Hello,

We make cleaning machines and sell them through dealers to contract cleaners, who look after shops, clinics and schools. They can no longer staff the night shift. We want a floor cleaning robot that sweeps, vacuums, scrubs and dries hard floors on its own, wet or dry as the job asks. We plan on 3,000 a year.

It must pass along a 650 mm aisle. It may be 700 mm long and 800 mm high, so that it fits a dealer's van and people see over it. Without water it may weigh 80 kg. It should clean a strip at least 350 mm wide at up to 0.7 m/s, for five hours on a charge, with 16 litres of clean water and room for 14 litres of dirty water.

The buildings have ramps of up to 8 degrees and door sills of 12 mm. With both tanks full it must climb the ramps, and stay put on them if the power goes. One person must then be able to push it away by hand. It works indoors at 5 to 40 °C, among detergent and wet dirt.

It has to charge at the dock that we already sell. Two sprung pads, 84 mm apart centre to centre, press up against the robot 22 mm above the floor and about 11 mm behind its front edge. It also needs an emergency stop to ISO 13850 that can be reached from every side.

Cleaners have no tools, and will have to empty it, refill it and free it of hair and string. Our dealers' mechanics carry hand tools only, and want to reach the electrics quickly.

We are a sheet-metal and assembly shop. Our deburring tumbler takes nothing longer than 300 mm.

Regards

---

**A hundred kilos on a ramp**

I allow 70 kg dry, so with 30 litres aboard the robot weighs 100 kg. On 8 degrees it pulls downhill with 981 N x sin 8 = 137 N. On two wheels of 75 mm radius that is 5.1 N m each.

I use 6 inch hub motors, rated at 7 N m and 15 at peak, each with a 12 N m spring-applied brake. A gearmotor pointing inward is the alternative, but beside the fan only 76 mm is free on the right. A hand lever on each brake, behind the side doors, frees a dead robot.

**Dry work before the wheels, wet work behind**

From front to rear come the side brushes, two dry rollers, the drive wheels, the scrubbing roller and the squeegee. Scrubbing ahead of the wheels would put the tyres on a detergent film. Nose down on the ramp they carry about 640 N and need a friction of 137 / 640 = 0.21, which soapy tile may not give.

The robot stands on the two wheels and one front caster. Tail casters would steady it, but on a sill they could lift the drive wheels off the floor. With both tanks full the centre of mass lies 58 mm before the axle and 290 mm high, so it tips backward only at 11 degrees.

Each wheel sits on a sprung aluminium arm. On the level it carries 393 N, which asks 393 x 38 / 84 = 178 N of the spring. Climbing the ramp asks (457 x 38 + 68 x 75) / 84 = 267 N. The spring's preload, not in the model yet, must exceed that to keep the ride height with full tanks.

**Brushes that follow the floor**

Dry jobs need the wet roller up, so each cleaning module has its own lift. A worm gearmotor with a Tr8 x 2 screw gives 300 N against a module weight of about 50 N, and holds without power. It travels 10 mm down and 30 up. The module hangs on two studs with 20 mm of float, so the bristles follow the floor and their own wear.

Both modules use the same 0.3 N m brushless motor. A 12:36 belt gives the dry rollers 0.9 N m, and four acetal gears make them turn against each other. The scrubbing roller gets 1.35 N m through 12:54. At 80 N on the floor, 40 mm radius and an assumed friction of 0.35 it needs 1.1.

**Taking up water in a bend**

The squeegee is 540 mm wide and so reaches 70 mm past the roller at each end. Bolted rigidly to the module it would leave the wet track in tight turns, below about 0.5 m radius. It therefore yaws 10 degrees either way, which brings its inner end 270 x sin 10 = 47 mm forward, and floats 14 mm up and down on parallel links. The slots of its hand screws are open to the rear, so it pulls out if it snags.

The 32 mm suction hose is held only at its ends and stands in a free arch of 168 mm radius, which rises with the lift.

**One fan, two ducts**

Five hours from a 25.6 V, 50 Ah pack allow 25.6 x 50 / 5 = 256 W. Two 200 W fans would exceed that, so one serves both ducts and a shutter closes the idle one. At 23.5 kPa a 36 mm port loads the shutter with 24 N. With 0.3 friction at 70 mm, the servo needs 0.5 N m; it gives 0.5 steadily and 1 at peak.

The same suction presses on the 352 x 208 mm waste lid with 1.7 kN. The lid is ribbed glass-filled polypropylene, and the tank walls are fluted.

**Water low, dirt on top**

The clean tank lies between deck and shelf, where 16 kg does least harm to stability. It is rotation-moulded polyethylene, because pipe wells and a hose tunnel run through it. The waste tank and dust box stand above and lift out through the top. One tank with a flexible partition would save room, but nobody could take out its dirty half to rinse it.

**Steel inside, mouldings outside**

The frame is laser-cut and folded: a 3 mm deck and 4 mm rails in powder-coated mild steel, 2 mm galvanised walls and shelf above them, and 304 stainless for the cleaning modules. It suits the customer's shop and needs no large tool. Rails, scrub frame, squeegee straps and handle are too long for the tumbler, so the edges that hands meet get a 0.3 mm break, brushed at the bench.

The skin is 3 mm PC-ABS, injection moulded with draft. Thermoforming would need less tooling, but it cannot form the screw bosses and sensor seats inside. Roller spindles and handle pins are turned from 303 stainless.

**Seeing, docking and stopping**

The lidar looks out of a slot 162 to 192 mm above the floor. On the roof it would miss low obstacles and sit on the cover that has to open. A stereo camera, a drop camera pitched 35 degrees down and a rubber safety edge back it up.

Two nickel-plated brass angles under the nose meet the dock. The stop button stands on top. One of its contacts opens the relays of wheels and cleaning motors, the other the wheel driver's enable, and the brakes close.

**Leads, assembly and service**

Leads pass deck and rails through rubber-lined windows, with slack to the lifts and wheel arms. Assembly starts with the deck, rails and nose. The air box and both finished modules go in from beneath, then the wheels. Tank, shelf and boards follow, then head, panels and tubs, and last the squeegee, front shell and battery.

A hand screw frees the right door and two more free each module's end cover; then the rollers slide out sideways. The front shell comes off by two screws reached through the lidar's slot, and uncovers the boards.

**Against the brief**

- Aisle of 650 mm: met. The robot is 550 wide, and at full yaw the squeegee reaches 276 from the centre line.
- Length and height: met with the handle folded, at 622 mm (651 at full yaw) and 692 mm. Raised for pushing, the handle stands about 840 mm high.
- Mass of 80 kg dry: met, at 70.
- Strip and speed: met, at 400 mm and 0.8 m/s. The side brushes stop 38 mm short of the body's side, so a strip along walls stays unswept.
- Five hours: to be tested. At full power the fan leaves only 56 W for everything else, and the scrubbing roller alone takes 1.1 N m x 70 rad/s = 77 W, so the controller gives the fan no more than the other loads leave of the 256 W. Whether that still dries the floor belongs to the test; if not, the pack must grow.
- Clean water: to be tested. The tank holds 16 litres counted to its ceiling, but the filler pipe ends 4 mm below that and traps air, 0.1 m² x 4 mm = 0.4 litres. Filled to the neck, the pipe makes up for it: 46 mm in bore and 230 mm high, it holds 0.4 litres above the ceiling.
- Dirty water: missed in use. The tank holds 14 litres to the brim, but the level sensor stops work at 11. The tank must grow taller until 14 litres fit under the sensor, which moves weight up and tipping nearer.
- Ramp: met by calculation for torque, 5.1 N m against 7 for driving and 12 for braking. Grip isn't shown: to stay put nose down, the tyres need a friction of at least 0.21, and a compound that gives it on soapy tile has to be found. In reverse the brakes would lift its front as they close, even with empty tanks. The controller therefore never backs it down a ramp, and holds it to 0.2 m/s backward on the level. Stopping from that raises the centre of mass by 0.2² / (2 x 9.81) = 2 mm at most, and with full tanks the robot goes over at 5.7. The controller doesn't rule a push by hand, and on the ramp only 3 degrees are left. Two tail rollers must keep it from going over; their place beside the yawing squeegee and their height above sills and ramp feet have to be worked out.
- Sill of 12 mm: missed from a standstill, to be tested with a run-up. From a standstill each wheel bears on the sill's edge, 41 mm before its axle. The centre of mass lies 17 mm before that edge and the caster 251, so each wheel carries 981 N x 234 / 251 / 2 = 457 N. That takes 457 N x 41 mm = 19 N m, above the peak of 15, so the robot needs a run-up. Before a sill the controller lifts both modules, since their drive covers stand only 9 mm above the floor. The hub motors need a higher peak, which the two set screws on each axle must hold as well. The tyres need a friction of 41 / 63 = 0.65 on the sill's edge, which has to be tested.
- Pushing by hand: to be tested, at about 150 N on the ramp. With both levers open only the pusher holds it there, so a grip on the handle must free the brakes, and close them when let go.
- 5 to 40 °C and detergent: to be tested. The face glass has foam tape and a gap for the bezel's expansion.
- Dock: met, with pads 84 mm apart, 22 mm above the floor and flat from 3 to 15 mm behind the front edge, where 11 is asked.
- ISO 13850: to be assessed. From the front a hand must reach 504 mm, across the head, which has to be tried. The button's yellow ground isn't drawn yet.
- Care without tools: met for tanks, bag, bin, rollers and squeegee. Missed for the side brushes and the caster. Each brush hangs on one knurled hand screw, where a common screw would need a key, but the screw's head is only 13 mm above the floor. How to prop the nose meanwhile has to be worked out. The caster is held by four common screws, and must come off by hand too. Until then string has to be cut off both in place.
- Access to the electrics: met for boards and fuses, behind two screws. The computer on the shelf is reached from above, with the waste tank lifted out. For the wheel driver under the deck, a quick way in has to be worked out.
- Tumbler: met. Only pieces under 300 mm go into it, and the long ones named above are brushed.
- 3,000 a year: to be worked out, from mould prices and the shop's hours.

One weak spot remains. With the squeegee lifted and fully yawed, the hose bends to an estimated 96 mm, just the three diameters that a flexing hose wants, and touches the moulded edge of the base. It needs a sleeve there, which the model lacks, and an endurance test.

**Still able to tip or roll away**

The model that follows doesn't have the tail rollers, the brake grip, the preload of the wheel springs, the stop button's yellow ground, the hose's sleeve, the taller waste tank, the stronger hub motors, a quick way to the wheel driver, the prop for the nose or a caster that comes off by hand. It can't be released without the first five, nor before its tyres are shown to hold on the ramp. The rest stays open too, unless the customer waives it.

design.py (build123d, millimetres) builds the pieces and their assembly, and ends with product, the parts list, where each made piece names the folder of its shop programs. Its other words: bodies: what moves as one, the first standing still; joins: how the copies of a body hold; joints: a tree, each at 0 in the pose drawn; stops: copies that meet at the end of a range; loops: pins that close a linkage; couples: gears, screws, belts and cables; rolls: how it runs on the floor; springs: their two ends; cables: drawn only; order: each copy with the way it comes from, and how far; show: about six seconds of the product at work; along: threaded on before the wire is fixed; carries: the load of its use; yearly: how many are made in a year; spec: the ratings, loads, sizes and flows of such a product; drives: what moves each axis; tools: tool points with their payload. Part 1 of 5:

FILE: design.py
"""Four-in-one floor cleaning robot. It drives toward -y; +x is its left side."""
import math
from collections import defaultdict
from functools import cache

from build123d import *


UP, DOWN, FRONT, REAR, LEFT, RIGHT = (0, 0, 1), (0, 0, -1), (0, -1, 0), (0, 1, 0), (1, 0, 0), (-1, 0, 0)
SIDES = (1, -1)
CLEAR = {3: 3.4, 4: 4.5, 5: 5.5, 6: 6.6}  # clearance holes; a tapped hole is drawn at its major diameter
BLIND = {4: (3.3, 9, 12), 5: (4.2, 11, 14), 6: (5, 13, 17)}  # blind threads: tap drill, depth of the thread and of the hole
PILOT = 3.4  # for 4.2 tapping screws
CLINCH_HOLE = {4: 5.4, 5: 6.4}  # for clinch nuts
EDGE_BREAK = 0.3  # brushed off the cut edges that a hand meets, on sheet pieces too long to tumble

# ---- Skin. A row is a plan: z, front, rear, half width, radius of the bow, of the flank, of the front and the rear corners
WALL, SEAM, DRAFT = 3, 0.3, 1
WIDEST_Y, STERN_R = 100, 2500
SKIRT_Z, BELT_Z, SLOT_TOP, WAIST_Z, LEDGE_Z = 28, 162, 192, 560, 605
BASE = ((56, -287, 289, 250, 1100, 3500, 42, 50), (110, -285, 287, 245, 1100, 3800, 42, 50), (BELT_Z, -265, 283, 235, 900, 1800, 100, 50))
UPPER = ((BELT_Z, -259, 283, 234, 900, 1600, 110, 50), (238, -277, 281, 228, 900, 3300, 75, 54), (WAIST_Z, -245, 268, 208, 900, 3800, 70, 58))
COLLAR = (UPPER[-1], (LEDGE_Z, -243, 264, 205, 900, 3800, 68, 56))
BASE_SEAMS, UPPER_SEAMS = (-190, 243), (-175, 200)  # y where front, sides and rear meet
SQUEEGEE_ARCH_Y, SQUEEGEE_ARCH_Z = 212, 98
BUMPER_Z, BUMPER_H, BUMPER_END_Y, BUMPER_BED, BUMPER_LEAD_X = 42, 20, -244, 1.2, -100
STEREO_Z, STEREO_W, STEREO_H, STEREO_Y, STEREO_EARS = 135, 80, 18, -281, ((-54, 135), (54, 135))
EDGE_SENSOR, EDGE_SENSOR_D, EDGE_SENSOR_Y, EDGE_DISH = (-197, 136), 18, -205, (42, 2.6)  # the dish round it: radius, depth
CONTACT_X, CONTACT_Y, CONTACT_Z, CONTACT_W = 42, -272, 44, 27
SLOT_BACK_Y, LIDAR_Y, LIDAR_D = -130, -230, 42
SONAR_X, SONAR_Z, SONAR_W, SONAR_H = 150, 266, 28, 17
SLIT_X, SLIT_Z, SLIT_W, SLIT_H, SLIT_LEAN = 143, 216, 8, 24, 12
EYE_Z, EYE_W = 216, 26
DROP_Z, DROP_W, DROP_H, DROP_SCOOP_Y = 473, 56, 9, -252.5
DROP_PITCH = 35  # the drop camera looks so far down
SIDE_LASER_Y, SIDE_LASER_Z, SIDE_LASER_D = -190, 266, 16
NECK = ((0, 487), (50, 487), (100, 487), (135, 491), (165, 503), (186, 520), (200, 534), (230, 542))  # edge of the front shell under the head: x, z
LIGHT_Y, LIGHT_Z, LIGHT_L, LIGHT_H, LIGHT_X = 70, 470, 180, 10, 206
REAR_PORTS, REAR_PORT_D, REAR_PORT_Y = ((0, 505), (0, 430)), 20, 262  # camera and sonar
LIGHT_LEAD = (LIGHT_Y - LIGHT_L / 2 - 15, LIGHT_Z)
CHARGE_PORT, DRAIN_AT, LEVEL_WINDOW = (110, 490), (20, 224), (60, 300)
POWER_AT, POWER_SEAT_X = (-125, 470), 204  # the power switch, in the right panel

# ---- Head, in its own frame: z points out of the glass
HEAD_TILT, GLASS_W, GLASS_H, GLASS_T = 20, 376, 184, 3
HEAD = Pos(0, -240, 600) * Rot(90 - HEAD_TILT, 0, 0)
BEZEL = ((0, 96), (-3, 98.5), (-12, 102.5), (-30, 106), (-85, 107))  # depth, radius of the round ends
HEAD_BACK = ((-85.3, 107), (-91, 103), (-97, 96), (-106, 90), (-112, 82))
TOWERS = tuple((s * 153, v) for s in SIDES for v in (30, -30))
SCREEN_W, SCREEN_H, SCREEN_T = 266, 158, 6  # 11.6 inch panel
TAPE_T = 1  # the foam tape behind the glass lets the bezel grow with heat
GLASS_SEAT = -GLASS_T - TAPE_T
HEAD_GATE, LINER_GATE, SCAR_HOLE = (0, 0), (0, SLOT_BACK_Y + 10), 8  # sprues of the head's back and the slot liner; a hole in the sheet clears each scar
TOP_CAMERA_AT, TOP_CAMERA_SEAT = (0, -60), 103.3  # in the crown of the bezel

# ---- Top
LID = ((LEDGE_Z, -101, 262, 204, 2500, 3800, 45, 55), (616, -100.6, 261.6, 203.6, 2500, 3800, 45, 55))
LID_RISE, LID_FLANK, LID_END, LID_OPEN = 45, 50, 24, 90  # the shoulder's height, and its width at the sides and the ends
HINGE_X, HINGE_Y, HINGE_Z, HINGE_SCREW_Y, HINGE_HOLES = 70, 268, 609.5, 250, (10, 30)
FINGER_Y, FINGER_W, FINGER_H = -20, 80, 16  # a notch under each side of the cover to lift it by
HATCH_GAP = 2.5
LEDGE_SCREWS = tuple((s * 178, y) for s in SIDES for y in (-77, 127))
STOP_AT, STOP_PAD_D, STOP_PAD_Z, STOP_LEAD_AT = (0, 215), 56, 669, (0, 249)
HANDLE_X, HANDLE_T, HANDLE_H, HANDLE_HUB_D, HANDLE_REAR, HANDLE_STOP_R, HANDLE_OPEN, GRIP_HALF = 211.5, 5, 30, 56, 287, 18, 110, 120
HANDLE_BLOCK = (-9, 27, 18)  # y to y, and its height
HANDLE_PLAY = 1  # on either face of each hub; it takes up the scatter of the bent handle and of the frame

# ---- Frame
PLATE, SHEET = 3, 2
DECK_Z, DECK_TOP, DECK_HALF, SHELF_Z, SHELF_TOP, NOSE_Z = 198, 201, 203, 388, 390, 72
TAB_X, TAB_YS, PANEL_SCREW_Z, PEG_Z, KNOB_Z = 210, (-105, 158), 180, 146, 126
PEG_D, PEG_TIP_D, PEG_TIP_X, PEG_LEAD_IN, PEG_SEAT_X = 8.4, 7, TAB_X - 8, 3, TAB_X + 2  # a grommet of bore 8 grips the peg of each door, which seats on it by a rib
STERN_TAB_X, STERN_TAB_Y, STERN_SCREW_Z = 110, 268, 135
RAIL_X, RAIL_T, RAIL_NOSE_Y = 139, 4, -248
RAIL_SCREWS = tuple((s * 124, y) for s in SIDES for y in (-108, -10, 140, 230))
NOSE_SCREWS = tuple((s * 124, y) for s in SIDES for y in (-230, -196))
BASE_BOSSES = tuple((s * 124, z) for s in SIDES for z in (98, 138))
LINER_SCREWS = tuple((s * 45, -119) for s in SIDES)
SENSOR_PLATE_Y = -228
SHELL_BOSSES = tuple((s * x, z) for s in SIDES for x, z in ((105, 245), (80, 445)))
FRONT_SCREWS = tuple((s * 150, 187) for s in SIDES)  # x, z: in the lidar's slot, over its beam
WALLS = {"front": (-162, 158), "middle": (-49, 175), "rear": (264, 125)}  # y of the rear face, half width
WALL_FOOT_X, WALL_HEAD_X = (-112, 112), (-80, 80)
REAR_SCREW_Z = 360
POST_X, POST_SCREWS = 190, ((-60, 525), (165, 525))
POST_FEET = tuple((s * 179, y) for s in SIDES for y in (-85, 10, 95, 172))
MOUNT_SCREWS = tuple((x, -209) for x in (-100, 0, 100))
BATTERY = (-190, 150, -160, -53, 208, 364)  # 25.6 V 50 Ah
BATTERY_DOOR, BATTERY_SCREW, BATTERY_TAB_X = (-163, -48, 199, 389), (-105, 375), 200
BATTERY_LUG_T = 3
BOARD_W, BOARD_H, BOARD_XS, BOARD_Z, BOARD_HOLES = 150, 110, (82, -82), 295, tuple((u * 69, v * 49) for u in SIDES for v in SIDES)
BOARD_GAP, BOARD_T = 10, 1.6
PLUGS = {  # middle of each socket on its board
    "Power board": {"battery": (67, 12), "dock": (50, 47), "charging port": (22, 47), "battery data": (-2, 48), "stop button": (-17, 48), "power switch": (-32, 48), "computer": (-54, 47),
                    "wheel driver": (49, -46), "fan": (20, -46), "scrub motor": (1, -46), "sweep motor": (-16, -46), "link": (-46, -46)},
    "Control board": {"link": (58, -5), "level sensor": (-58, 26), "vacuum sensor": (-58, -26),
                      **{name: (u, -47) for name, u in (("left brush", 58), ("right brush", 48), ("sweep lift", 32), ("scrub lift", 14), ("pump", -2), ("valve", -12), ("servo", -24), ("edge sensor", -40), ("bumper", -54))},
                      **{name: (42 - 14 * k, 47) for k, name in enumerate(("left sonar", "left slit laser", "left light", "rear sonar", "right light", "right slit laser", "right sonar"))}}}
MAIN_FUSES = {"charge": (37, 28), "wheels": (49, 7), "motors": (22, 12)}  # the peg of each holder
SOCKET_PEGS = {"wheel driver": (9.8, -4.25), "fan": (4.1, -4.25)}  # of the Mega-Fit sockets, from their middles
SOCKET_SCREWS = ((159, -145), (159, -76))
WAYS = {  # windows for the leads, each lined with a rubber guard: middle, clear width and height
    "Deck guard": (182, -88, 20, 70), "Wheel lead guard": (80, 80, 20, 30), "Nose lead guard": (-210, 124, 22, 36), "Long lead guard": (80, 158, 76, 42)}
RAIL_WAYS = {1: list(WAYS)[1:], -1: list(WAYS)[1:3]}
PLUG_HOLE = 14  # passes the plug of a sensor's lead

# ---- Running gear. With both tanks full the centre of mass lies 58 before the axle and 290 high, so the robot stands to 11 degrees.
WHEEL_D, WHEEL_W, TRACK, WHEEL_Y, WHEEL_Z = 150, 45, 400, 80, 75
ARM_X, ARM_W, ARM_H, ARM_PIVOT_Y, ARM_SPRING_Y, ARM_STOP_Y, ARM_SWING = 158.5, 28, 36, 118, 34, 60, 14
RELEASE_L, RELEASE_TURN = 95, -135  # the lever of each brake stands out over its tyre, where a hand finds it behind the side door
AXLE_D, PIVOT_D, ARM_STOP_D, ARM_STOP_L, SPRING_D, SPRING_WIRE, SPRING_POCKET = 16, 14, 15, 22, 24, 3.5, 10
CASTER_Y, CASTER_D, CASTER_TRAIL = -230, 50, 18
CASTER_SCREWS = tuple((u * 23, CASTER_Y + v * 23) for u in SIDES for v in SIDES)
KERB_X, KERB_Y, KERB_Z, GUIDE_D, GUIDE_W = 65, -256, 27, 36, 14
BRUSH_X, BRUSH_Y, BRUSH_D, TUFTS = 176, -222, 72, 12
LIDAR_SEAT_Z, NOSE_WAYS, GROMMET = 128, ((48, -261), (-48, -261), (BUMPER_LEAD_X, -259)), (8, 11)  # the ways take the leads of the dock contacts and the bumper

# ---- Cleaning modules
ROLLER_L, DRY_D, WET_D, DRY_YS, WET_Y = 400, 60, 80, (-143, -78), 205
LEG_X, WEB_Z = 202, 90
LIFT, DROP, FLOAT = 30, 10, 20  # at work a lift goes down by DROP; its module then rests on the bristles, and floats on the lift's studs
MODULES = {  # frame and hood from y to y, rollers (y, z), y of the lift and of the motor, y of the hand screws, teeth of the large pulley,
    # the drive cover (y to y, z of its ears, depth), y of the track, the carrier's cheeks from y to y, and the carrier's screws on the left
    "sweep": dict(frame=(-178, -6), hood=(-178, -4), rollers=tuple((y, DRY_D / 2) for y in DRY_YS), lift=-94, motor=-58, knobs=(-170, -52), teeth=36, cover=(-164, -35, 40, 27),
                  track=20, cheek=(-34, -6), screws=((115, -20), (115, -96))),
    "scrub": dict(frame=(160.5, 249.5), hood=(160.5, 249.5), rollers=((WET_Y, WET_D / 2),), lift=214, motor=218, knobs=(168.5, 241.5), teeth=54, cover=(174, 241, 62, 19),
                  track=139, cheek=(162, 192), screws=((120, 174), (88, 206), (28, 238)))}
KNOB_LEVEL, HOOD_WALL, HOOD_XS, HOOD_LOW, MOUTH_Z = 76, 2.5, (-160, -70, 160), 16, 24
HOUSING_D, HOUSING_L, HOUSING_PCD, DOG_AF, DOG_CONE, SPINDLE_D, SPINDLE_FLAT = 33, 12, 25, 12, 3, 8, 3
SPINDLES = {"idle": 0, "gear": 22.5, "pulley": 14.5}  # length outside the bearings
GEAR_MODULE, GEAR_TEETH, IDLER_TEETH, GEAR_X, GEAR_W = 1, 32, 24, 14.5, 8
BELT_PITCH, BELT_W, BELT_X, MOTOR_TEETH, MOTOR_Z, MOTOR_W, MOTOR_PITCH = 3, 9, 4.3, 12, 116.5, 42, 31
TENSION = 1.2  # a motor slides this far up or down in its bracket
MOTOR_FEET = ((-20, -25), (-20, 25))
CARRIER_T, CHEEK_X, CHEEK_W, TRACK_D, TRACK_ZS = 4, 137.5, 24, 16, (62, 132)  # a carrier runs on four rollers in slots of the rails
BRIDGE_Z, STUD_X, STUD_D = 139, 28, 8
LIFT_MOTOR_SCREWS = tuple((u * 9, v) for u in SIDES for v in (-9, 23))
BIN, BIN_END_X, BIN_WALL, COVER_WALL, SPIGOT_WALL = (-46, -8, 11, 67), -190, 1.6, 2, 2  # the bin from y to y and z to z
RUNNER_T, SKIRT_T, SKIRT_LOW, FLAP_LOW = 1.5, 2, 1, 4  # the sweeping module is shut all round but for the gap under its flap
SPIGOT_AT = (62, -59)
TROUGH_Y, TROUGH, TROUGH_WALL, TROUGH_HOLES = WET_Y - 19, (380, 11, 5.5), 1.5, 12  # length, width, height
JETS = tuple((s * 106, TROUGH_Y) for s in SIDES)

# ---- Squeegee
SQUEEGEE_HALF, SQUEEGEE_TOP, GUIDE_X = 270, 46, 257
SQUEEGEE_Y, SQUEEGEE_R, CHANNEL_W, BLADE_T, BLADE_H, STRAP_T, NOZZLE_X = 313.5, 2400, 20, 3, 42, 1.5, -84
STRAP_ANGLES, STRAP_Z = (-6, -3.6, -1.2, 1.2, 3.6, 6), 31
YAW_Y, YAW, YAW_STOP_X, TONGUE_HALF = 269, 10, 17, 25
LINK_L, LINK_ZS, LINK_SWING = 40, (62, 80), 20  # two parallel links trail it, 14 up and down
KNUCKLE, KNUCKLE_Z = (55, 20), (51, 89)  # width and depth, and z to z, of the blocks at both ends of the links
ROLL, ROLL_Z, FOOT_T, FOOT_SCREW_X = 2.1, 71, 4, 56

# ---- Air and water
PIPE_D, PIPE_TOP = 40, 411
PIPES = {"wet in": (NOZZLE_X, 82), "wet out": (0, 82), "dry out": (0, 170), "dry in": (70, 170)}
FLANGE_PITCH, HOSE_Z, DRY_HOSE_ZS, HOSE_D = 72, 320, (118, 148), 32
HOSE_BEND = 5.25  # radius of the suction hose's arch, in diameters; the arch rises freely when the squeegee lifts
HOSE_SLOT, HOSE_WINDOW, HOSE_TUNNEL = (42, 184, 340), (44, 212, 344), (41, 346)  # its way through rear shell and rear wall (width, z to z) and clean tank (width and z of the roof)
AIR_BOX, AIR_BOX_Z, AIR_BOX_WALL, VACUUM_AT = (-70, 46, 20, 197), 168, 2.5, (-40, 178)
GASKET_T, GASKET_GAP = 3, 2  # foam, squeezed by a third
AIR_BOX_SCREWS = ((-52, 11), (28, 11), (-79, 156), (55, 128))
SHUTTER_AT, SHUTTER_SWING, SERVO_SCREWS, FAN_AT, FAN_PCD = (-54, 126), 39, ((0, -9), (0, 24)), (-15, 55), 56
HUNG = {  # units under the deck, screwed to it from below by an ear at each end: place, width, length, height
    "pump": ((-97, 102), 36, 62, 58), "valve": ((-97, 30), 36, 30, 55), "wheel driver": ((100, 70), 30, 106, 70)}
TANK, TANK_WALL = (207, -46, 259, 207, 382), 4  # half width, y, y, z, z
WELL_NECK_Z = HOSE_TUNNEL[1] + 6  # the wet pipes' well is narrowest over the tunnel, so that both draw downward
FILL_AT, FILL_D, FILL_CAP_D = (-158, 216), 50, 66
TUB_HALF, TUB_Z, TUB_TOP, TUB_WALL, FLUTE_TOP, PORT_CONE = 176, 395, 640, 3.2, 630, 3
TUBS = {  # y to y, corner radius, and the flutes that stiffen the long walls against the suction: depth, and x in the front and in the rear wall
    "waste": dict(ys=(-82, 126), r=38, flute=12, front=(-93, -31, 31, 93), rear=(-124, -46, 46, 124)),
    "dust": dict(ys=(128, 240), r=30, flute=6, front=(-100, -35, 35, 105), rear=(-40, 35, 105))}
FLUTE_W, GRIP_W, GRIP_DEEP, KEY_X = 24, 100, 24, 31  # two tongues of the hatch run in the front flutes, so the waste tank goes in one way only
FLOAT_AT, FLOAT_D, FLOAT_Z, FLOAT_RISE, LEVEL_Z = (0, 34), 36, 576.5, 25, 596
TANK_PADS = tuple((s * 165, y) for s in SIDES for y in (-15, 190))
COMPUTER_AT, COMPUTER_EARS, SPEAKER_AT, SPEAKER_EARS = (-50, -126), ((-82, 0), (82, 0)), (100, -118), ((-37, 0), (37, 0))


# ---- Shapes that many pieces use
def point(axis, u, v, w):
    """(u, v) are (y, z) across X, (x, z) across Y and (x, y) across Z; w lies along the axis."""
    return Vector({"X": (w, u, v), "Y": (u, w, v), "Z": (u, v, w)}[axis])


def outline(axis, corners, w=0):
    """A closed wire through (u, v) or (u, v, radius)."""
    spots, runs, edges = [point(axis, *c[:2], w) for c in corners], [], []
    for k, (p, c) in enumerate(zip(spots, corners)):
        r = c[2] if len(c) > 2 else 0
        a, b = (spots[k - 1] - p).normalized(), (spots[(k + 1) % len(spots)] - p).normalized()
        half = math.radians(a.get_angle(b)) / 2
        runs.append((p + a * (r / math.tan(half)), p + (a + b).normalized() * (r / math.sin(half) - r), p + b * (r / math.tan(half))) if r else (p,))
    for run, following in zip(runs, runs[1:] + runs[:1]):
        if len(run) > 1:
            edges.append(Edge.make_three_point_arc(*run))
        if (run[-1] - following[0]).length > 1e-6:
            edges.append(Edge.make_line(run[-1], following[0]))
    return Wire(edges)


def oblong(u0, u1, v0, v1, r=0):
    return [(u0, v0, r), (u1, v0, r), (u1, v1, r), (u0, v1, r)]


def about(u, v, w, h, r=None, lean=0):
    """A w x h oblong about (u, v), with round ends unless r is given."""
    c, s = math.cos(math.radians(lean)), math.sin(math.radians(lean))
    return [(u + a * c - b * s, v + a * s + b * c, k) for a, b, k in oblong(-w / 2, w / 2, -h / 2, h / 2, min(w, h) / 2 if r is None else r)]


def prism(axis, corners, start, end, draft=0):
    """The outline lies at start; with draft it narrows toward end."""
    face, way = Face(outline(axis, corners, start)), point(axis, 0, 0, end - start)
    if not draft:
        return Solid.extrude(face, way)
    return Solid.extrude_taper(face if face.normal_at().dot(way) > 0 else -face, way, draft)


def block(x0, x1, y0, y1, z0, z1):
    return prism("Z", oblong(x0, x1, y0, y1), z0, z1)


def peg(axis, at, d, start, end, draft=0):
    """A round bar that is d across at start."""
    plane, length = Plane(point(axis, *at, start), z_dir=point(axis, 0, 0, end - start)), abs(end - start)
    return Solid.make_cone(d / 2, d / 2 - length * math.tan(math.radians(draft)), length, plane) if draft else Solid.make_cylinder(d / 2, length, plane)


def pegs(axis, spots, d, start, end, draft=0):
    return [peg(axis, at, d, start, end, draft) for at in spots]


def holes(axis, spots, d, start, end):
    add(pegs(axis, spots, d, start, end), mode=Mode.SUBTRACT)


def blind_thread(axis, at, size, mouth, way):
    core, thread, depth = BLIND[size]
    holes(axis, [at], size, mouth, mouth + way * thread)
    holes(axis, [at], core, mouth, mouth + way * depth)


def cut(*tools):
    add(list(tools), mode=Mode.SUBTRACT)


def ring(count, d, first=0):
    return [(d / 2 * math.cos(a), d / 2 * math.sin(a)) for a in (math.radians(first + k * 360 / count) for k in range(count))]


def moved(spots, u, v):
    return [(a + u, b + v) for a, b in spots]


def fold(axis, path, t, start, end, radius=None):
    """Sheet t thick whose middle follows path across the axis, bent at an inner radius of t."""
    spots, r = [Vector(p) for p in path], radius or t
    ways = [(b - a).normalized() for a, b in zip(spots, spots[1:])]
    faces = []
    for side in SIDES:
        faces.append([])
        for p, a, b in zip(spots, ways[:1] + ways, ways + ways[-1:]):
            q, turn = p + Vector(-a.Y - b.Y, a.X + b.X) * (side * t / 2 / (1 + a.dot(b))), a.cross(b).Z * side
            faces[-1].append((q.X, q.Y, 0 if abs(turn) < 1e-9 else r if turn > 0 else r + t))
    return prism(axis, faces[0] + faces[1][::-1], start, end)


def break_edges(part, t, where=lambda middle: True):
    """Chamfers the square edges along the cut faces of a sheet t thick, round holes apart. where picks them by their middles."""
    normals = defaultdict(list)
    for face in part.faces():
        for edge in face.edges():
            normals[edge].append(face.normal_at(edge @ 0.5))
    across = lambda edge: edge.geom_type == GeomType.LINE and abs(edge.length - t) < 1e-3
    chamfer([edge for edge, both in normals.items() if abs(both[0].dot(both[-1])) < 0.01 and not (across(edge) or edge.is_closed) and where(edge @ 0.5)], EDGE_BREAK)


def turned(profile):
    """A solid of revolution about z through (diameter, z)."""
    return Solid.revolve(Face(outline("Y", [(p[0] / 2, *p[1:]) for p in profile])), 360, Axis.Z)


def hexagon(across):
    return ring(6, across / math.cos(math.pi / 6))


def flatted(d, flat, start, end, draft=0):
    """A shaft with one flat, which faces +y."""
    lean = (end - start) * math.tan(math.radians(draft))
    return peg("Z", (0, 0), d, start, end, draft).cut(prism("X", [(flat, start), (d, start), (d, end), (flat - lean, end)], -d, d))


# ---- Skin
def plan_arcs(row, inset=0):
    """The left half of a plan as points: ends and middles of bow, corner, flank, corner and stern."""
    z, front, rear = row[0], row[1] + inset, row[2] - inset
    half, bow, flank, r_front, r_rear, stern = (v - inset for v in (*row[3:], STERN_R))
    side, corners = Vector(half - flank, WIDEST_Y, z), []
    for centre, radius, r in ((Vector(0, front + bow, z), bow, r_front), (Vector(0, rear - stern, z), stern, r_rear)):
        span, way = (side - centre).length, (side - centre).normalized()
        along = ((radius - r) ** 2 - (flank - r) ** 2 + span ** 2) / (2 * span)
        across = Vector(-way.Y, way.X) * math.sqrt((radius - r) ** 2 - along ** 2)
        c = max(centre + way * along + across, centre + way * along - across, key=lambda p: p.X)
        a, b = (c - centre).normalized(), (c - side).normalized()
        corners.append([c + a * r, c + (a + b).normalized() * r, c + b * r])
    return [Vector(0, front, z), *corners[0], Vector(half, WIDEST_Y, z), *corners[1][::-1], Vector(0, rear, z)]


def plan(row, inset=0):
    left = plan_arcs(row, inset)
    loop = left[1:] + [Vector(-p.X, p.Y, p.Z) for p in left[-2:0:-1]] + left[:2]
    return Wire([Edge.make_three_point_arc(*loop[k:k + 3]) for k in range(0, 16, 2)])


@cache
def skin(rows, inset=0):
    """The body through the rows, run on straight above and below them."""
    more = 60 + inset
    rows = ((rows[0][0] - more, *rows[0][1:]), *rows, (rows[-1][0] + more, *rows[-1][1:]))
    return Solid.make_loft([plan(row, inset) for row in rows], ruled=True)


def wall_of(rows, keep, pads=(), bores=(), windows=()):
    """A panel: the wall within keep, pads on its inside, blind bores in those, and windows and wells from outside."""
    add(skin(rows).cut(skin(rows, WALL)))
    add(keep, mode=Mode.INTERSECT)
    for pad in pads:
        add(pad.intersect(skin(rows, 1)).solids())
    for bore in bores:
        cut(*bore.intersect(skin(rows, WALL + 0.3)).solids())
    if windows:
        cut(*windows)


def bosses(spots, y):
    """Bosses for tapping screws, from y to the front wall: pads and bores."""
    return pegs("Y", spots, 8, y, -300, -0.6), pegs("Y", spots, PILOT, y + 1, -300)


def wells(axis, spots, seat, screw=4):
    """Sunk screw seats that stand on the frame at seat: pads and windows."""
    out = math.copysign(1, seat)
    return (pegs(axis, spots, 15, seat, seat + 50 * out, -2),
            [peg(axis, at, 10.4, seat + 2.5 * out, seat + 60 * out, -2).fuse(peg(axis, at, CLEAR[screw], seat, seat + 3 * out)) for at in spots])


def flared(corners, start, end=-310):
    return prism("Y", corners, start, end, -1.5)


def base_front_features():
    pads, bores = bosses(BASE_BOSSES, RAIL_NOSE_Y)
    for spots, y in ((STEREO_EARS, -261), ([(s * CONTACT_X, CONTACT_Z) for s in SIDES], CONTACT_Y)):
        pads, bores = (old + new for old, new in zip((pads, bores), bosses(spots, y)))
    pads.append(peg("Y", EDGE_SENSOR, EDGE_SENSOR_D + 4.5, EDGE_SENSOR_Y, -280, -DRAFT))
    windows = [peg("Y", EDGE_SENSOR, EDGE_SENSOR_D, EDGE_SENSOR_Y, -300, -DRAFT), flared(about(0, STEREO_Z, STEREO_W - 1, STEREO_H - 1), -262),
               peg("Y", (BUMPER_LEAD_X, BUMPER_Z), 10, -270, -300, -DRAFT)]
    keep = prism("X", [(-300, SKIRT_Z + 1.1), (BASE_SEAMS[0], SKIRT_Z), (BASE_SEAMS[0], BELT_Z - SEAM), (-300, BELT_Z - SEAM - 1.1)], -260, 260)
    return dict(rows=BASE, keep=keep, pads=pads, bores=bores, windows=windows)


def edge_sensor_dish():
    (spot, normal), (radius, deep) = min(skin(BASE).find_intersection_points(Axis(point("Y", *EDGE_SENSOR, 0), FRONT)), key=lambda hit: hit[0].Y), EDGE_DISH
    return Solid.make_sphere(radius, Plane(spot + normal * (radius - deep)))


def make_base_front():
    features = base_front_features()
    with BuildPart() as front:
        wall_of(**dict(features, windows=()))
        brow = prism("Y", about(0, STEREO_Z, STEREO_W + 5, STEREO_H + 6), STEREO_Y, -262, -6)
        add(brow.cut(skin(BASE, 1.5)).solids())
        bed = prism("Y", about(0, BUMPER_Z, 520, BUMPER_H + 0.6, 0), BUMPER_END_Y + 2, -300, -DRAFT)
        cut(*bed.cut(skin(BASE, BUMPER_BED)).solids(), *features["windows"], edge_sensor_dish())
    return front.part


def make_bumper():
    """Rubber safety edge over a tape switch, laid along the bow."""
    low, high = BUMPER_Z - BUMPER_H / 2, BUMPER_Z + BUMPER_H / 2
    crown = ((low, 0), (low + 2, -1.4), (low + 6, -2), (high - 6, -2), (high - 2, -1.4), (high, 0))
    with BuildPart() as bumper:
        add(Solid.make_loft([plan((z, *BASE[0][1:]), inset) for z, inset in crown], ruled=True))
        cut(skin(BASE, BUMPER_BED))
        add(prism("X", oblong(-330, BUMPER_END_Y, low - 0.5, high + 0.5, 5), -260, 260), mode=Mode.INTERSECT)
    return bumper.part


def side_door_features():
    front, rear = BASE_SEAMS[0] + 2 * SEAM, BASE_SEAMS[1] - 2 * SEAM
    keep = prism("X", [(front, SKIRT_Z), (SQUEEGEE_ARCH_Y - 14, SKIRT_Z, 8), (SQUEEGEE_ARCH_Y, SQUEEGEE_ARCH_Z, 14), (rear, SQUEEGEE_ARCH_Z), (rear, BELT_Z - SEAM), (front, BELT_Z - SEAM)], 150, 260)
    knob, dowel = (TAB_YS[1], KNOB_Z), (TAB_YS[0], PEG_Z)
    tip = Pos(PEG_TIP_X, *dowel) * Rot(0, 90, 0) * turned([(0, 0), (PEG_TIP_D, 0), (PEG_D, PEG_LEAD_IN), (0, PEG_LEAD_IN)])
    pads = [peg("X", knob, 10, TAB_X, 255, -DRAFT), peg("X", dowel, PEG_D, PEG_TIP_X + PEG_LEAD_IN, 255, -DRAFT).fuse(tip), prism("X", about(*dowel, 14, 1.4, 0), PEG_SEAT_X, 255, -0.6)]
    return dict(rows=BASE, keep=keep, pads=pads, bores=[peg("X", dowel, 4.8, PEG_TIP_X - 1, 255, 0.5)], windows=[peg("X", knob, CLEAR[5], TAB_X, 260, -0.5)])


def make_left_door():
    with BuildPart() as door:
        wall_of(**side_door_features())
        add(peg("X", (TAB_YS[1], KNOB_Z), 12, 243, 240.5, -5))
        cut(*side_door_features()["windows"])
    return door.part


def make_right_door():
    with BuildPart() as door:
        add(make_left_door().mirror(Plane.YZ))
    return door.part


def base_rear_features():
    pads, windows = wells("Y", [(s * STERN_TAB_X, STERN_SCREW_Z) for s in SIDES], STERN_TAB_Y)
    keep = prism("X", [(BASE_SEAMS[1], SQUEEGEE_ARCH_Z), (300, SQUEEGEE_ARCH_Z + 0.6), (300, BELT_Z - SEAM - 0.6), (BASE_SEAMS[1], BELT_Z - SEAM)], -260, 260)
    return dict(rows=BASE, keep=keep, pads=pads, windows=windows + [flared(oblong(-101, 101, 80, 146, 16), 274, 300)])


def make_base_rear():
    with BuildPart() as rear:
        wall_of(**base_rear_features())
    return rear.part


LINER = (BELT_Z - 1.5, SLOT_BACK_Y, 2.5)  # floor, back wall, thickness
LINER_FOOT_Y, LINER_HEAD_Y = SLOT_BACK_Y - 1, SLOT_BACK_Y + 1.2  # the back wall leans over 3 degrees, for the halves of its mould shut along it


def liner_reliefs(more=0):
    """Beside the rails the liner has no flange."""
    y = LINER_HEAD_Y + LINER[2] - more
    return [prism("X", [(y - 0.1, DECK_Z - 5), (y + 0.2, DECK_Z), (-100, DECK_Z), (-100, DECK_Z - 5)], s * (100 - more), s * 260) for s in SIDES]


def make_slot_liner():
    """Floor and back wall of the lidar's slot."""
    floor, back, t = LINER
    with BuildPart() as liner:
        add(prism("X", [(-280, floor - t), (LINER_FOOT_Y + t, floor - t, 3), (LINER_HEAD_Y + t, DECK_Z - t, 0.8), (back + 18, DECK_Z - t), (back + 18, DECK_Z), (LINER_HEAD_Y, DECK_Z, 3), (LINER_FOOT_Y, floor, 1), (-280, floor)], -240, 240))
        add(Solid.extrude_taper(Face(plan((floor - t, *UPPER[0][1:]), 3)), (0, 0, 45), DRAFT), mode=Mode.INTERSECT)
        add(pegs("Z", LINER_SCREWS, 8.6, DECK_Z - 1, DECK_Z - 13, DRAFT))
        cut(*liner_reliefs(), *pegs("Z", LINER_SCREWS, PILOT + 0.1, DECK_Z, DECK_Z - 13, 0.6))
        cut(prism("Z", about(0, LIDAR_Y + 6, 82, 66, 12), floor - 1, floor + 1, -20))
        holes("Z", [(0, LIDAR_Y)], LIDAR_D + 9, floor - t, floor)
    return liner.part


def neck():
    """What the head takes out of the front shell."""
    wires = []
    for y, drop in ((UPPER_SEAMS[0] + 5, 0), (-290, 1.5)):
        edge = [Vector(s * x, y, z - drop) for s, run in ((-1, NECK[:0:-1]), (1, NECK)) for x, z in run]
        corners = [edge[-1], edge[-1] + Vector(0, 0, 120), edge[0] + Vector(0, 0, 120), edge[0]]
        wires.append(Wire([Edge.make_spline(edge), *(Edge.make_line(a, b) for a, b in zip(corners, corners[1:]))]))
    return Solid.make_loft(wires, ruled=True)


def front_shell_features():
    pads, bores = bosses(SHELL_BOSSES, SENSOR_PLATE_Y)
    windows = [flared(about(0, EYE_Z, EYE_W, EYE_W, 6), -262), flared(about(0, DROP_Z, DROP_W, DROP_H), -246)]
    for s in SIDES:
        windows += [flared(about(s * SONAR_X, SONAR_Z, SONAR_W, SONAR_H), -246), flared(about(s * SLIT_X, SLIT_Z, SLIT_W, SLIT_H, lean=-s * SLIT_LEAN), -244)]
    keep = prism("X", [(-290, SLOT_TOP + 0.6), (UPPER_SEAMS[0], SLOT_TOP - 0.6), (UPPER_SEAMS[0], WAIST_Z), (-290, WAIST_Z)], -228, 228).cut(neck())
    return dict(rows=UPPER, keep=keep, pads=pads, bores=bores, windows=windows)


def side_laser_ports():
    return [peg("X", (SIDE_LASER_Y, SIDE_LASER_Z), SIDE_LASER_D, s * 200, s * 300, -DRAFT) for s in SIDES]


def drop_scoop():
    """A shallow scoop under the drop camera's slot, which frees its view of the floor."""
    return Solid.make_loft([outline("Y", about(0, DROP_Z, DROP_W, DROP_H), DROP_SCOOP_Y), outline("Y", about(0, DROP_Z - 9, DROP_W + 8, DROP_H + 19, 9), DROP_SCOOP_Y - 4)], ruled=True)


def make_front_shell():
    with BuildPart() as shell:
        wall_of(**front_shell_features())
        cut(*side_laser_ports(), drop_scoop())
        with Locations((0, -473.5, EYE_Z + EYE_W / 2 + 1.5)):  # the scoop over the middle window
            Cone(200, 199.7, 12, rotation=(0, 0, -90), align=(Align.CENTER, Align.CENTER, Align.MAX), mode=Mode.SUBTRACT)
    return shell.part


def behind_head(depth):
    """All that lies before the plane at that depth behind the glass."""
    return block(-300, 300, -110, 200, depth, 100).moved(HEAD)


def handle_notch():
    front, rear, high = HANDLE_BLOCK
    return prism("X", oblong(front - 1, rear + 1, WAIST_Z - high / 2 - 1, WAIST_Z + high / 2 + 1, 2), -230, 230)


def side_panel_features(right=False):
    front, rear, low, top = UPPER_SEAMS[0] + 2 * SEAM, UPPER_SEAMS[1] - 2 * SEAM, BELT_Z + SEAM, WAIST_Z - SEAM
    keep = prism("X", [(front, SLOT_TOP - 0.6), (SLOT_BACK_Y - 22, SLOT_TOP - 0.6, 6), (SLOT_BACK_Y, low), (rear, low), (rear, top), (-151, top, 3), (-162, NECK[-2][1] - 3), (front, NECK[-2][1] - 3)], 150, 260).cut(handle_notch())
    pads, windows = (a + b for a, b in zip(wells("X", [(y, PANEL_SCREW_Z) for y in TAB_YS], TAB_X), wells("X", POST_SCREWS, POST_X + SHEET)))
    pads.append(prism("X", about(LIGHT_Y, LIGHT_Z, LIGHT_L + 4, LIGHT_H + 4), LIGHT_X, 225, -DRAFT))
    windows.append(prism("X", about(LIGHT_Y, LIGHT_Z, LIGHT_L, LIGHT_H), LIGHT_X, 240, -DRAFT))
    if right:  # the battery's door, and the sunk seat of the power switch
        pads.append(peg("X", POWER_AT, 29, POWER_SEAT_X - WALL, 225, -DRAFT))
        windows += [prism("X", oblong(*BATTERY_DOOR, 8), 200, 250, -DRAFT), peg("X", POWER_AT, 24, POWER_SEAT_X, 250, -2).fuse(peg("X", POWER_AT, 19.2, POWER_SEAT_X - WALL, POWER_SEAT_X + 1))]
    return dict(rows=UPPER, keep=keep, pads=pads, windows=windows)


def make_left_panel():
    with BuildPart() as panel:
        wall_of(**side_panel_features())
    return panel.part


def make_right_panel():
    with BuildPart() as panel:
        wall_of(**side_panel_features(right=True))
        mirror(about=Plane.YZ, mode=Mode.REPLACE)
    return panel.part


def battery_cover_features():
    y0, y1, z0, z1 = BATTERY_DOOR
    pads, windows = wells("X", [BATTERY_SCREW], BATTERY_TAB_X + BATTERY_LUG_T)
    pads += [prism("X", oblong(y0 + 20, y1 - 20, z - 0.7, z + 0.7), -BATTERY[0], 240, -0.6) for z in (220, 345)]  # ribs that rest on the pack
    return dict(rows=UPPER, keep=prism("X", oblong(y0 + 0.4, y1 - 0.4, z0 + 0.4, z1 - 0.4, 7.6), 150, 260), pads=pads, windows=windows)


def make_battery_cover():
    with BuildPart() as cover:
        wall_of(**battery_cover_features())
        mirror(about=Plane.YZ, mode=Mode.REPLACE)
    return cover.part


def hose_way(wide, low, top, r=None):
    return about(NOZZLE_X, (low + top) / 2, wide, top - low, r)


def rear_shell_features():
    pads, windows = (a + b for a, b in zip(wells("Y", [(s * STERN_TAB_X, PANEL_SCREW_Z) for s in SIDES], STERN_TAB_Y), wells("Y", [(s * STERN_TAB_X, REAR_SCREW_Z) for s in SIDES], WALLS["rear"][0])))
    pads += pegs("Y", (*REAR_PORTS, CHARGE_PORT), REAR_PORT_D + 4.5, REAR_PORT_Y, 285, -DRAFT)
    windows += pegs("Y", (*REAR_PORTS, CHARGE_PORT), REAR_PORT_D, REAR_PORT_Y, 310, -DRAFT)
    windows += [flared(hose_way(*HOSE_SLOT), 270, 310), flared(about(*LEVEL_WINDOW, 8, 130), 268, 310), peg("Y", DRAIN_AT, 19, 270, 310, -DRAFT)]
    windows += [flared(about(-110, 460 + 9 * k, 70, 3.5), 260, 310) for k in range(7)]  # vents
    low, top = BELT_Z + SEAM, WAIST_Z - SEAM
    return dict(rows=UPPER, keep=prism("X", [(UPPER_SEAMS[1], low), (300, low + 1), (300, top - 1), (UPPER_SEAMS[1], top)], -260, 260), pads=pads, windows=windows)


def rear_shell_taper():
    """At its top corners the wall's inner face leans 5 degrees, for the halves of its mould shut along that edge."""
    half, length, seam = 204.3, 11, UPPER_SEAMS[1]
    return prism("Y", oblong(-half, half, WAIST_Z - 20, WAIST_Z + 40), seam, seam + length, 5)


def make_rear_shell():
    with BuildPart() as shell:
        wall_of(**rear_shell_features())
        cut(rear_shell_taper())
    return shell.part


def diffuser_room(wall=2):
    return prism("Z", about(0, 0, LIGHT_L - 0.2 - 2 * wall, LIGHT_H - 0.2 - 2 * wall), -2, 7 - wall, DRAFT)


def make_light_diffuser():
    with BuildPart() as diffuser:
        add(prism("Z", about(0, 0, LIGHT_L + 4, LIGHT_H + 4), 0, -2))
        add(prism("Z", about(0, 0, LIGHT_L - 0.2, LIGHT_H - 0.2), 0, 7, DRAFT))
        cut(diffuser_room())
    return diffuser.part


# ---- Head
def oval(radius, z):
    return outline("Z", about(0, 0, GLASS_W - GLASS_H + 2 * radius, 2 * radius), z)


def barrel(rows, inset=0):
    return Solid.make_loft([oval(r - inset, z) for z, r in rows], ruled=True)


def bezel_room(wall=WALL):
    return barrel(((GLASS_SEAT - wall, 100), *BEZEL[2:], (-130, BEZEL[-1][1] + 2)), wall)


def tower_wells():
    return pegs("Z", TOWERS, 19, 0, -94, 2)


def top_camera_port():
    return peg("Y", TOP_CAMERA_AT, REAR_PORT_D, TOP_CAMERA_SEAT - 1, 150, -DRAFT)


SCREEN_WINDOW = about(0, 0, SCREEN_W + 2, SCREEN_H + 2, 3)
GLASS_TAPE = (about(0, 0, GLASS_W - 1, GLASS_H - 1, GLASS_H / 2 - 1), SCREEN_WINDOW)


def make_bezel():
    floor = HEAD_BACK[-1][0] + WALL
    with BuildPart() as bezel:
        add(barrel(BEZEL))
        cut(bezel_room(), prism("Z", about(0, 0, GLASS_W + 1.2, GLASS_H + 1.2), GLASS_SEAT, 1, -2))
        add(pegs("Z", TOWERS, 23.6, GLASS_SEAT - 1, -96.5, 2) + pegs("Z", TOWERS, 8.6, -96, floor, DRAFT))
        cut(*tower_wells(), prism("Z", SCREEN_WINDOW, 0, -10), top_camera_port())
        holes("Z", TOWERS, PILOT, floor, -90)
    return bezel.part


def head_back_room(wall=WALL):
    rows = [(z + wall * lean, r) for (z, r), lean in zip(HEAD_BACK[1:], (0.6, 0.6, 0.6, 1))]
    return barrel(((-60, HEAD_BACK[0][1] + 1), (HEAD_BACK[0][0] + 0.5, HEAD_BACK[0][1] - 0.7), *rows), wall * 0.85)


HEAD_LEADS = ((0, -40), 30)  # the way of the leads of screen and camera: place, diameter


def head_back_holes(start, end):
    return [*pegs("Z", TOWERS, CLEAR[4], start, end), peg("Z", *HEAD_LEADS, start, end)]


def make_head_back():
    with BuildPart() as back:
        add(barrel(HEAD_BACK))
        cut(head_back_room(), *head_back_holes(-115, -105))
    return back.part


def make_glass_tape():
    return gasket_ring(*GLASS_TAPE, TAPE_T)  # closed-cell acrylic foam, adhesive on both faces


def make_face_glass():
    with BuildPart() as glass:
        with BuildSketch():
            SlotOverall(GLASS_W, GLASS_H)
        extrude(amount=-GLASS_T)
        chamfer(glass.edges().group_by(Axis.Z)[-1], 0.5)
    return glass.part


# ---- Top
def collar_room(wall=WALL):
    low, high = COLLAR
    return Solid.make_loft([plan((low[0] - 40, *low[1:]), wall - 2), plan((high[0] - wall, *high[1:]), wall)], ruled=True)


def collar_openings():
    """The hatch follows both tubs, and has the tongues that key the waste tank."""
    (front, rear), dust_front = TUBS["waste"]["ys"], TUBS["dust"]["ys"][0]
    head = prism("Z", [(-189, -200), (189, -200), (189, -136, 12), (168, -116.5, 30), (-168, -116.5, 30), (-189, -136, 12)], LEDGE_Z - 8, LEDGE_Z + 5)
    waste, dust = (prism("Z", tub_plan(tub, -HATCH_GAP), LEDGE_Z - 5, LEDGE_Z + 5) for tub in TUBS)
    keys = [prism("Z", about(s * KEY_X, front, 10, 16, 3), LEDGE_Z - 5, LEDGE_Z + 5) for s in SIDES]
    return [waste.fuse(dust, block(14 - TUB_HALF, TUB_HALF - 14, rear - 12, dust_front + 12, LEDGE_Z - 5, LEDGE_Z + 5)).cut(*keys), head]


def hinge_screws(leaf=-1):
    """Of the cover's leaves, or with leaf = 1 of the collar's."""
    return [(s * HINGE_X + leaf * x, HINGE_SCREW_Y) for s in SIDES for x in HINGE_HOLES]


def collar_notch():
    front, rear, high = HANDLE_BLOCK
    return prism("X", [(front - 2, WAIST_Z - 1), (rear + 2, WAIST_Z - 1), (rear + 1, WAIST_Z + high / 2 + 1, 2), (front - 1, WAIST_Z + high / 2 + 1, 2)], -240, 240)


def make_collar():
    with BuildPart() as collar:
        add(Solid.make_loft([plan(row) for row in COLLAR], ruled=True))
        cut(collar_room(), behind_head(-98), *collar_openings(), collar_notch())
        through = LEDGE_Z - WALL - 1, LEDGE_Z + 1
        holes("Z", LEDGE_SCREWS, CLEAR[4], *through)
        holes("Z", hinge_screws(1), CLEAR[4], *through)
        holes("Z", [FILL_AT], FILL_NECK_D + 0.2, *through)
        holes("Z", [STOP_LEAD_AT], GROMMET[1], *through)
    return collar.part


@cache
def dome(inset=0, below=0):
    """The top cover's body."""
    low, high = LID
    z, front, rear, half, bow, flank, r_front, r_rear = high
    shoulder = []
    for a in map(math.radians, (0, 15, 30, 45, 60, 75, 88)):
        end, side = ((width - inset) * (1 - math.cos(a)) for width in (LID_END, LID_FLANK))
        shoulder.append(plan((z + (LID_RISE - inset) * math.sin(a), front + end, rear - end, half - side, bow, flank, r_front - end / 2, r_rear - end / 2), inset))
    return Solid.make_loft([plan((low[0] - below, *low[1:]), inset - below / 30), shoulder[0]], ruled=True).fuse(Solid.make_loft(shoulder))


def stop_pad(inset=0):
    """Raises the stop button clear of the cover, where a palm strikes it."""
    return peg("Z", STOP_AT, STOP_PAD_D - 2 * inset, STOP_PAD_Z - inset, LID[1][0] + LID_RISE - 6 - inset, -20)


def cover_notches():
    """For the hinges, and for the fingers."""
    notch = lambda at, half, top, r: [(at - half - 1, LEDGE_Z - 1), (at + half + 1, LEDGE_Z - 1), (at + half, top, r), (at - half, top, r)]
    return [prism("Y", notch(s * HINGE_X, 40, HINGE_Z + 6, 2), 255.5, 290) for s in SIDES] + [prism("X", notch(FINGER_Y, FINGER_W / 2, LEDGE_Z + FINGER_H, 8), s * 190, s * 240) for s in SIDES]


def make_top_cover():
    seat = HINGE_Z + 2.5
    with BuildPart() as cover:
        add(dome())
        add(stop_pad())
        cut(dome(WALL, 5), stop_pad(WALL))
        holes("Z", [STOP_AT], 22.3, STOP_PAD_Z - WALL, STOP_PAD_Z)
        for post in pegs("Z", hinge_screws(), 8, seat, 670, -0.6):
            add(post.intersect(dome(1)).solids())
        for bore in pegs("Z", hinge_screws(), PILOT, seat - 1, 670):
            cut(*bore.intersect(dome(WALL + 0.3)).solids())
        cut(*cover_notches())
    return cover.part


def handle_strip():
    x, rear, hub = HANDLE_X + HANDLE_T / 2, HANDLE_REAR - HANDLE_T / 2, HANDLE_HUB_D / 2
    with BuildPart() as handle:  # about its pivot
        add(fold("Z", [(x, 0), (x, rear), (-x, rear), (-x, 0)], HANDLE_T, -HANDLE_H / 2, HANDLE_H / 2, radius=45))
        for s in SIDES:
            with BuildSketch(Plane.YZ.offset(s * HANDLE_X)):
                Circle(hub)
                Polygon((8, hub - 1.3), (8, 1.3 - hub), (60, -HANDLE_H / 2), (60, HANDLE_H / 2), align=None)
            extrude(amount=HANDLE_T, dir=(s, 0, 0))
        with BuildSketch(Plane.YZ):
            Circle(5.15)
            SlotArc(Edge.make_circle(HANDLE_STOP_R, start_angle=-HANDLE_OPEN, end_angle=0), 8.2)
        extrude(amount=230, both=True, mode=Mode.SUBTRACT)
    return handle.part


def make_handle():
    with BuildPart() as handle:
        add(handle_strip())
        break_edges(handle.part, HANDLE_T)
    return handle.part

def grip_section():
    inner, top = HANDLE_T / 2, HANDLE_H / 2
    return [(-inner - 2, -9), (-inner, -9), (-inner, top), (inner, top), (inner, -9), (inner + 2, -9), (inner + 2, top + 1), (inner + 1, top + 2), (-inner - 1, top + 2), (-inner - 2, top + 1)]


def make_handle_grip():
    with BuildPart() as grip:
        add(prism("X", grip_section(), -GRIP_HALF, GRIP_HALF))
    return grip.part


HANDLE_BLOCK_L, HANDLE_STOP_D = HANDLE_X - POST_X - SHEET - HANDLE_PLAY, 8
PIN_L = HANDLE_BLOCK_L + HANDLE_T + 2 * HANDLE_PLAY
HANDLE_BORES = ((0, 10.1), (HANDLE_STOP_R, HANDLE_STOP_D + 0.1))
PIN_PROFILE = [(9, 0), (10, 0.5), (10, PIN_L), (21, PIN_L), (21, PIN_L + 1.1), (20, PIN_L + 1.6)]


def make_handle_pin():
    with BuildPart() as pin:
        add(turned([(0, 0), *PIN_PROFILE, (0, PIN_PROFILE[-1][1])]))
        blind_thread("Z", (0, 0), 6, 0, 1)
    return pin.part


def make_handle_block():
    front, rear, high = HANDLE_BLOCK
    with BuildPart() as part:  # backs the pin and the stop right up to the handle
        add(block(front, rear, -high / 2, high / 2, 0, HANDLE_BLOCK_L))
        for along, d in HANDLE_BORES:
            holes("Z", [(along, 0)], d, 0, HANDLE_BLOCK_L)
    return part.part


def make_handle_stop():
    with BuildPart() as stop:
        add(peg("Z", (0, 0), HANDLE_STOP_D, 0, PIN_L))
        blind_thread("Z", (0, 0), 5, 0, 1)
    return stop.part


# ---- Frame
def wall_screws(which, xs):
    return [(x, WALLS[which][0] - 13) for x in xs]


def flange_turn(pipe):
    return 90 if pipe == "dry in" else 0


def flange_screws(pipe):
    return moved(ring(2, FLANGE_PITCH, flange_turn(pipe)), *PIPES[pipe])


def hung_ears(name):
    return [(0, s * (HUNG[name][2] / 2 + 6)) for s in SIDES]


def way_outline(name, more=1):
    u, v, w, h = WAYS[name]
    return about(u, v, w + 2 * more, h + 2 * more, min(w, h) / 2 + more)


SPRING_SPOTS = [(s * ARM_X, ARM_SPRING_Y) for s in SIDES]
STANDING_PIPES = ("dry in", "dry out", "wet out")


def make_deck():
    rear, middle, tab = STERN_TAB_Y - 2 * PLATE - 1, DECK_Z + PLATE / 2, TAB_X - PLATE / 2
    front, through = SENSOR_PLATE_Y + SHEET, (DECK_Z, DECK_TOP)
    with BuildPart() as deck:
        add(prism("Z", [(-DECK_HALF, rear, 25), (-DECK_HALF, -235, 70), (0, -266, 800), (DECK_HALF, -235, 70), (DECK_HALF, rear, 25)], *through))
        for s in SIDES:
            for y, low, half in ((TAB_YS[0], PEG_Z - 11, 11), (TAB_YS[1], KNOB_Z - 9, 9)):
                leg = fold("Y", [(s * (DECK_HALF - 5), middle), (s * tab, middle), (s * tab, low)], PLATE, y - half, y + half)
                add(leg.intersect(prism("X", [(y - half, low, half), (y + half, low, half), (y + half, 210), (y - half, 210)], -220, 220)).solids())
            add(fold("X", [(rear - 5, middle), (STERN_TAB_Y - PLATE / 2, middle), (STERN_TAB_Y - PLATE / 2, STERN_SCREW_Z - 9)], PLATE, s * STERN_TAB_X - 12, s * STERN_TAB_X + 12))
            ends = s * (TAB_X - PLATE), s * TAB_X
            holes("X", [(y, PANEL_SCREW_Z) for y in TAB_YS], 4, *ends)
            holes("X", [(TAB_YS[1], KNOB_Z)], CLINCH_HOLE[5], *ends)
            holes("X", [(TAB_YS[0], PEG_Z)], GROMMET[1], *ends)
        holes("Y", [(s * STERN_TAB_X, z) for s in SIDES for z in (PANEL_SCREW_Z, STERN_SCREW_Z)], 4, STERN_TAB_Y - PLATE, STERN_TAB_Y)
        for x, z in FRONT_SCREWS:  # tabs for the front, each in a notch
            cut(block(x - 14, x + 14, -280, front + 3 * PLATE, *through))
            add(fold("X", [(front + 4 * PLATE, middle), (front + PLATE / 2, middle), (front + PLATE / 2, z - 6)], PLATE, x - 9, x + 9))
        holes("Y", FRONT_SCREWS, 4, front, front + PLATE)
        holes("Z", RAIL_SCREWS, CLEAR[5], *through)
        holes("Z", [*LINER_SCREWS, *SPRING_SPOTS, *wall_screws("rear", WALL_FOOT_X)], CLEAR[4], *through)
        holes("Z", [p for m in MODULES.values() for p in moved(LIFT_MOTOR_SCREWS, 0, m["lift"])], CLEAR[3], *through)
        holes("Z", [*SOCKET_SCREWS, *wall_screws("front", WALL_FOOT_X), *wall_screws("middle", WALL_FOOT_X), *(p for n in STANDING_PIPES for p in flange_screws(n))], 4, *through)
        holes("Z", [*AIR_BOX_SCREWS, *(p for name in HUNG for p in moved(hung_ears(name), *HUNG[name][0]))], 4, *through)
        holes("Z", [PIPES["dry in"]], PIPE_D + 0.6, *through)
        holes("Z", [PIPES["dry out"], PIPES["wet out"]], PIPE_D - 4, *through)
        holes("Z", [HUNG["valve"][0]], 12.5, *through)
        holes("Z", [LINER_GATE], SCAR_HOLE, *through)
        cut(prism("Z", way_outline("Deck guard"), *through))
    return deck.part


PIVOT_BORE = PIVOT_D + 0.05
ARM_STOP_ZS = (WHEEL_Z + ((ARM_H + ARM_STOP_D) / 2 + (ARM_PIVOT_Y - ARM_STOP_Y) * math.sin(math.radians(ARM_SWING))) / math.cos(math.radians(ARM_SWING)), WHEEL_Z - (ARM_H + ARM_STOP_D) / 2)


RAIL_BELLY, RAIL_LOW = (3, 156, 30), WEB_Z + LIFT + 2  # y to y, and its lower edge; the lower edge before and behind it


def track_slots(module):
    return [about(MODULES[module]["track"], z + (LIFT - DROP) / 2, TRACK_D + 0.3, TRACK_D + 0.6 + LIFT + DROP) for z in TRACK_ZS]


def rail(motors):
    t, x, edge, through = RAIL_T, RAIL_X + RAIL_T / 2, RAIL_X - 23, (RAIL_X, RAIL_X + RAIL_T)
    top, nose, seat = DECK_Z - 2 * t, RAIL_NOSE_Y + 2 * t, NOSE_Z + PLATE
    low, high, neck = RAIL_LOW, MOTOR_Z + MOTOR_W / 2 + LIFT + 3.5, BELT_Z - 5  # over the lifted modules and their motors, and under the lidar's slot
    dry, wet, (y0, y1, belly) = MODULES["sweep"]["motor"], MODULES["scrub"]["motor"], RAIL_BELLY
    front_arch = [(dry - 24, low, 8), (dry - 24, high, 6), (dry + 24, high, 6), (dry + 24, low, 8)] if motors else []
    rear_arch = [(wet - 24, low, 8), (wet - 24, high, 6), (250, high, 5)] if motors else [(250, low, 8)]
    with BuildPart() as part:
        add(prism("X", [(nose, seat + 2 * t), (-182, seat + 2 * t), (-182, low, 8), *front_arch, (y0, low, 6), (y0, belly, 8), (y1, belly, 8), (y1, low, 4), *rear_arch,
                        (250, top), (-124, top), (-124, neck, 10), (nose, neck)], *through))
        add(fold("Y", [(x, top - 4), (x, DECK_Z - t / 2), (edge, DECK_Z - t / 2)], t, -124, 250))
        add(fold("Y", [(x, seat + 3 * t), (x, seat + t / 2), (edge, seat + t / 2)], t, -238, -186))
        add(fold("Z", [(x, nose + 4), (x, RAIL_NOSE_Y + t / 2), (edge, RAIL_NOSE_Y + t / 2)], t, 88, 147))
        holes("X", [(ARM_PIVOT_Y, WHEEL_Z)], PIVOT_BORE, *through)
        holes("X", [(ARM_STOP_Y, z) for z in ARM_STOP_ZS], CLEAR[6], *through)
        cut(*[prism("X", slot, *through) for module in MODULES for slot in track_slots(module)])
        cut(*[prism("X", way_outline(name), *through) for name in RAIL_WAYS[1 if motors else -1]])
        holes("Z", RAIL_SCREWS, 5, DECK_Z - t, DECK_Z)
        holes("Z", NOSE_SCREWS, 5, seat, seat + t)
        holes("Y", BASE_BOSSES, CLEAR[4], RAIL_NOSE_Y, RAIL_NOSE_Y + t)
    return part.part


def rail_plate(side):
    return rail(motors=True) if side > 0 else rail(motors=False).mirror(Plane.YZ)


def brushed_rail(side):
    with BuildPart() as part:
        add(rail_plate(side))
        break_edges(part.part, RAIL_T, lambda p: p.Y > RAIL_BELLY[0] - 1 and p.Z < RAIL_LOW)
    return part.part


def make_left_rail():
    return brushed_rail(1)


def make_right_rail():
    return brushed_rail(-1)


KERB_SCREWS = [(s * (KERB_X + 16), KERB_Y + v) for s in SIDES for v in (-5, 5)]
LIDAR_FEET, LIDAR_SCREWS, GEARMOTOR_SCREWS = [(s * 47, LIDAR_Y) for s in SIDES], ring(3, 36, 90), ring(3, 31, 90)


def make_nose_plate():
    through = NOSE_Z, NOSE_Z + PLATE
    with BuildPart() as plate:
        add(prism("Z", [(-202, -184, 8), (-202, -250, 20), (-140, -270, 40), (140, -270, 40), (202, -250, 20), (202, -184, 8)], *through))
        holes("Z", NOSE_SCREWS + CASTER_SCREWS, CLEAR[5], *through)
        holes("Z", KERB_SCREWS, CLEAR[4], *through)
        holes("Z", LIDAR_FEET, 4, *through)
        holes("Z", NOSE_WAYS, GROMMET[1], *through)
        for s in SIDES:
            holes("Z", [(s * BRUSH_X, BRUSH_Y)], 12.4, *through)
            holes("Z", moved(GEARMOTOR_SCREWS, s * BRUSH_X, BRUSH_Y), CLEAR[3], *through)
    return plate.part


def hat(half_top, half_foot, foot, top, half_y, thick=SHEET):
    t = thick / 2
    return fold("Y", [(-half_foot, foot + t), (-half_top, foot + t), (-half_top, top - t), (half_top, top - t), (half_top, foot + t), (half_foot, foot + t)], thick, -half_y, half_y)


def make_lidar_bracket():
    with BuildPart() as bracket:
        add(hat(33, 55, NOSE_Z + PLATE, LIDAR_SEAT_Z, 23))
        holes("Z", moved(LIDAR_FEET, 0, -LIDAR_Y), CLEAR[4], NOSE_Z, NOSE_Z + 10)
        holes("Z", LIDAR_SCREWS, CLEAR[3], LIDAR_SEAT_Z - SHEET, LIDAR_SEAT_Z)
    return bracket.part


def make_kerb_bracket():
    x, z = KERB_X - PLATE / 2, NOSE_Z - PLATE / 2
    with BuildPart() as bracket:
        add(fold("Y", [(x + 26, z), (x, z), (x, KERB_Z - 8)], PLATE, -11, 11))
        holes("Z", moved(KERB_SCREWS, 0, -KERB_Y), 4, NOSE_Z - PLATE, NOSE_Z)
        holes("X", [(0, KERB_Z)], 5.1, KERB_X - PLATE, KERB_X)
    return bracket.part


TERMINAL_Z = CONTACT_Z - 11  # the lead has a screw and nut of its own, metal to metal


def make_dock_contact():
    with BuildPart() as contact:
        add(fold("X", [(CONTACT_Y + 1, CONTACT_Z + 8), (CONTACT_Y + 1, 23), (CONTACT_Y - 14, 23)], SHEET, -CONTACT_W / 2, CONTACT_W / 2))
        holes("Y", [(0, CONTACT_Z), (0, TERMINAL_Z)], CLEAR[4], CONTACT_Y, CONTACT_Y + SHEET)
    return contact.part
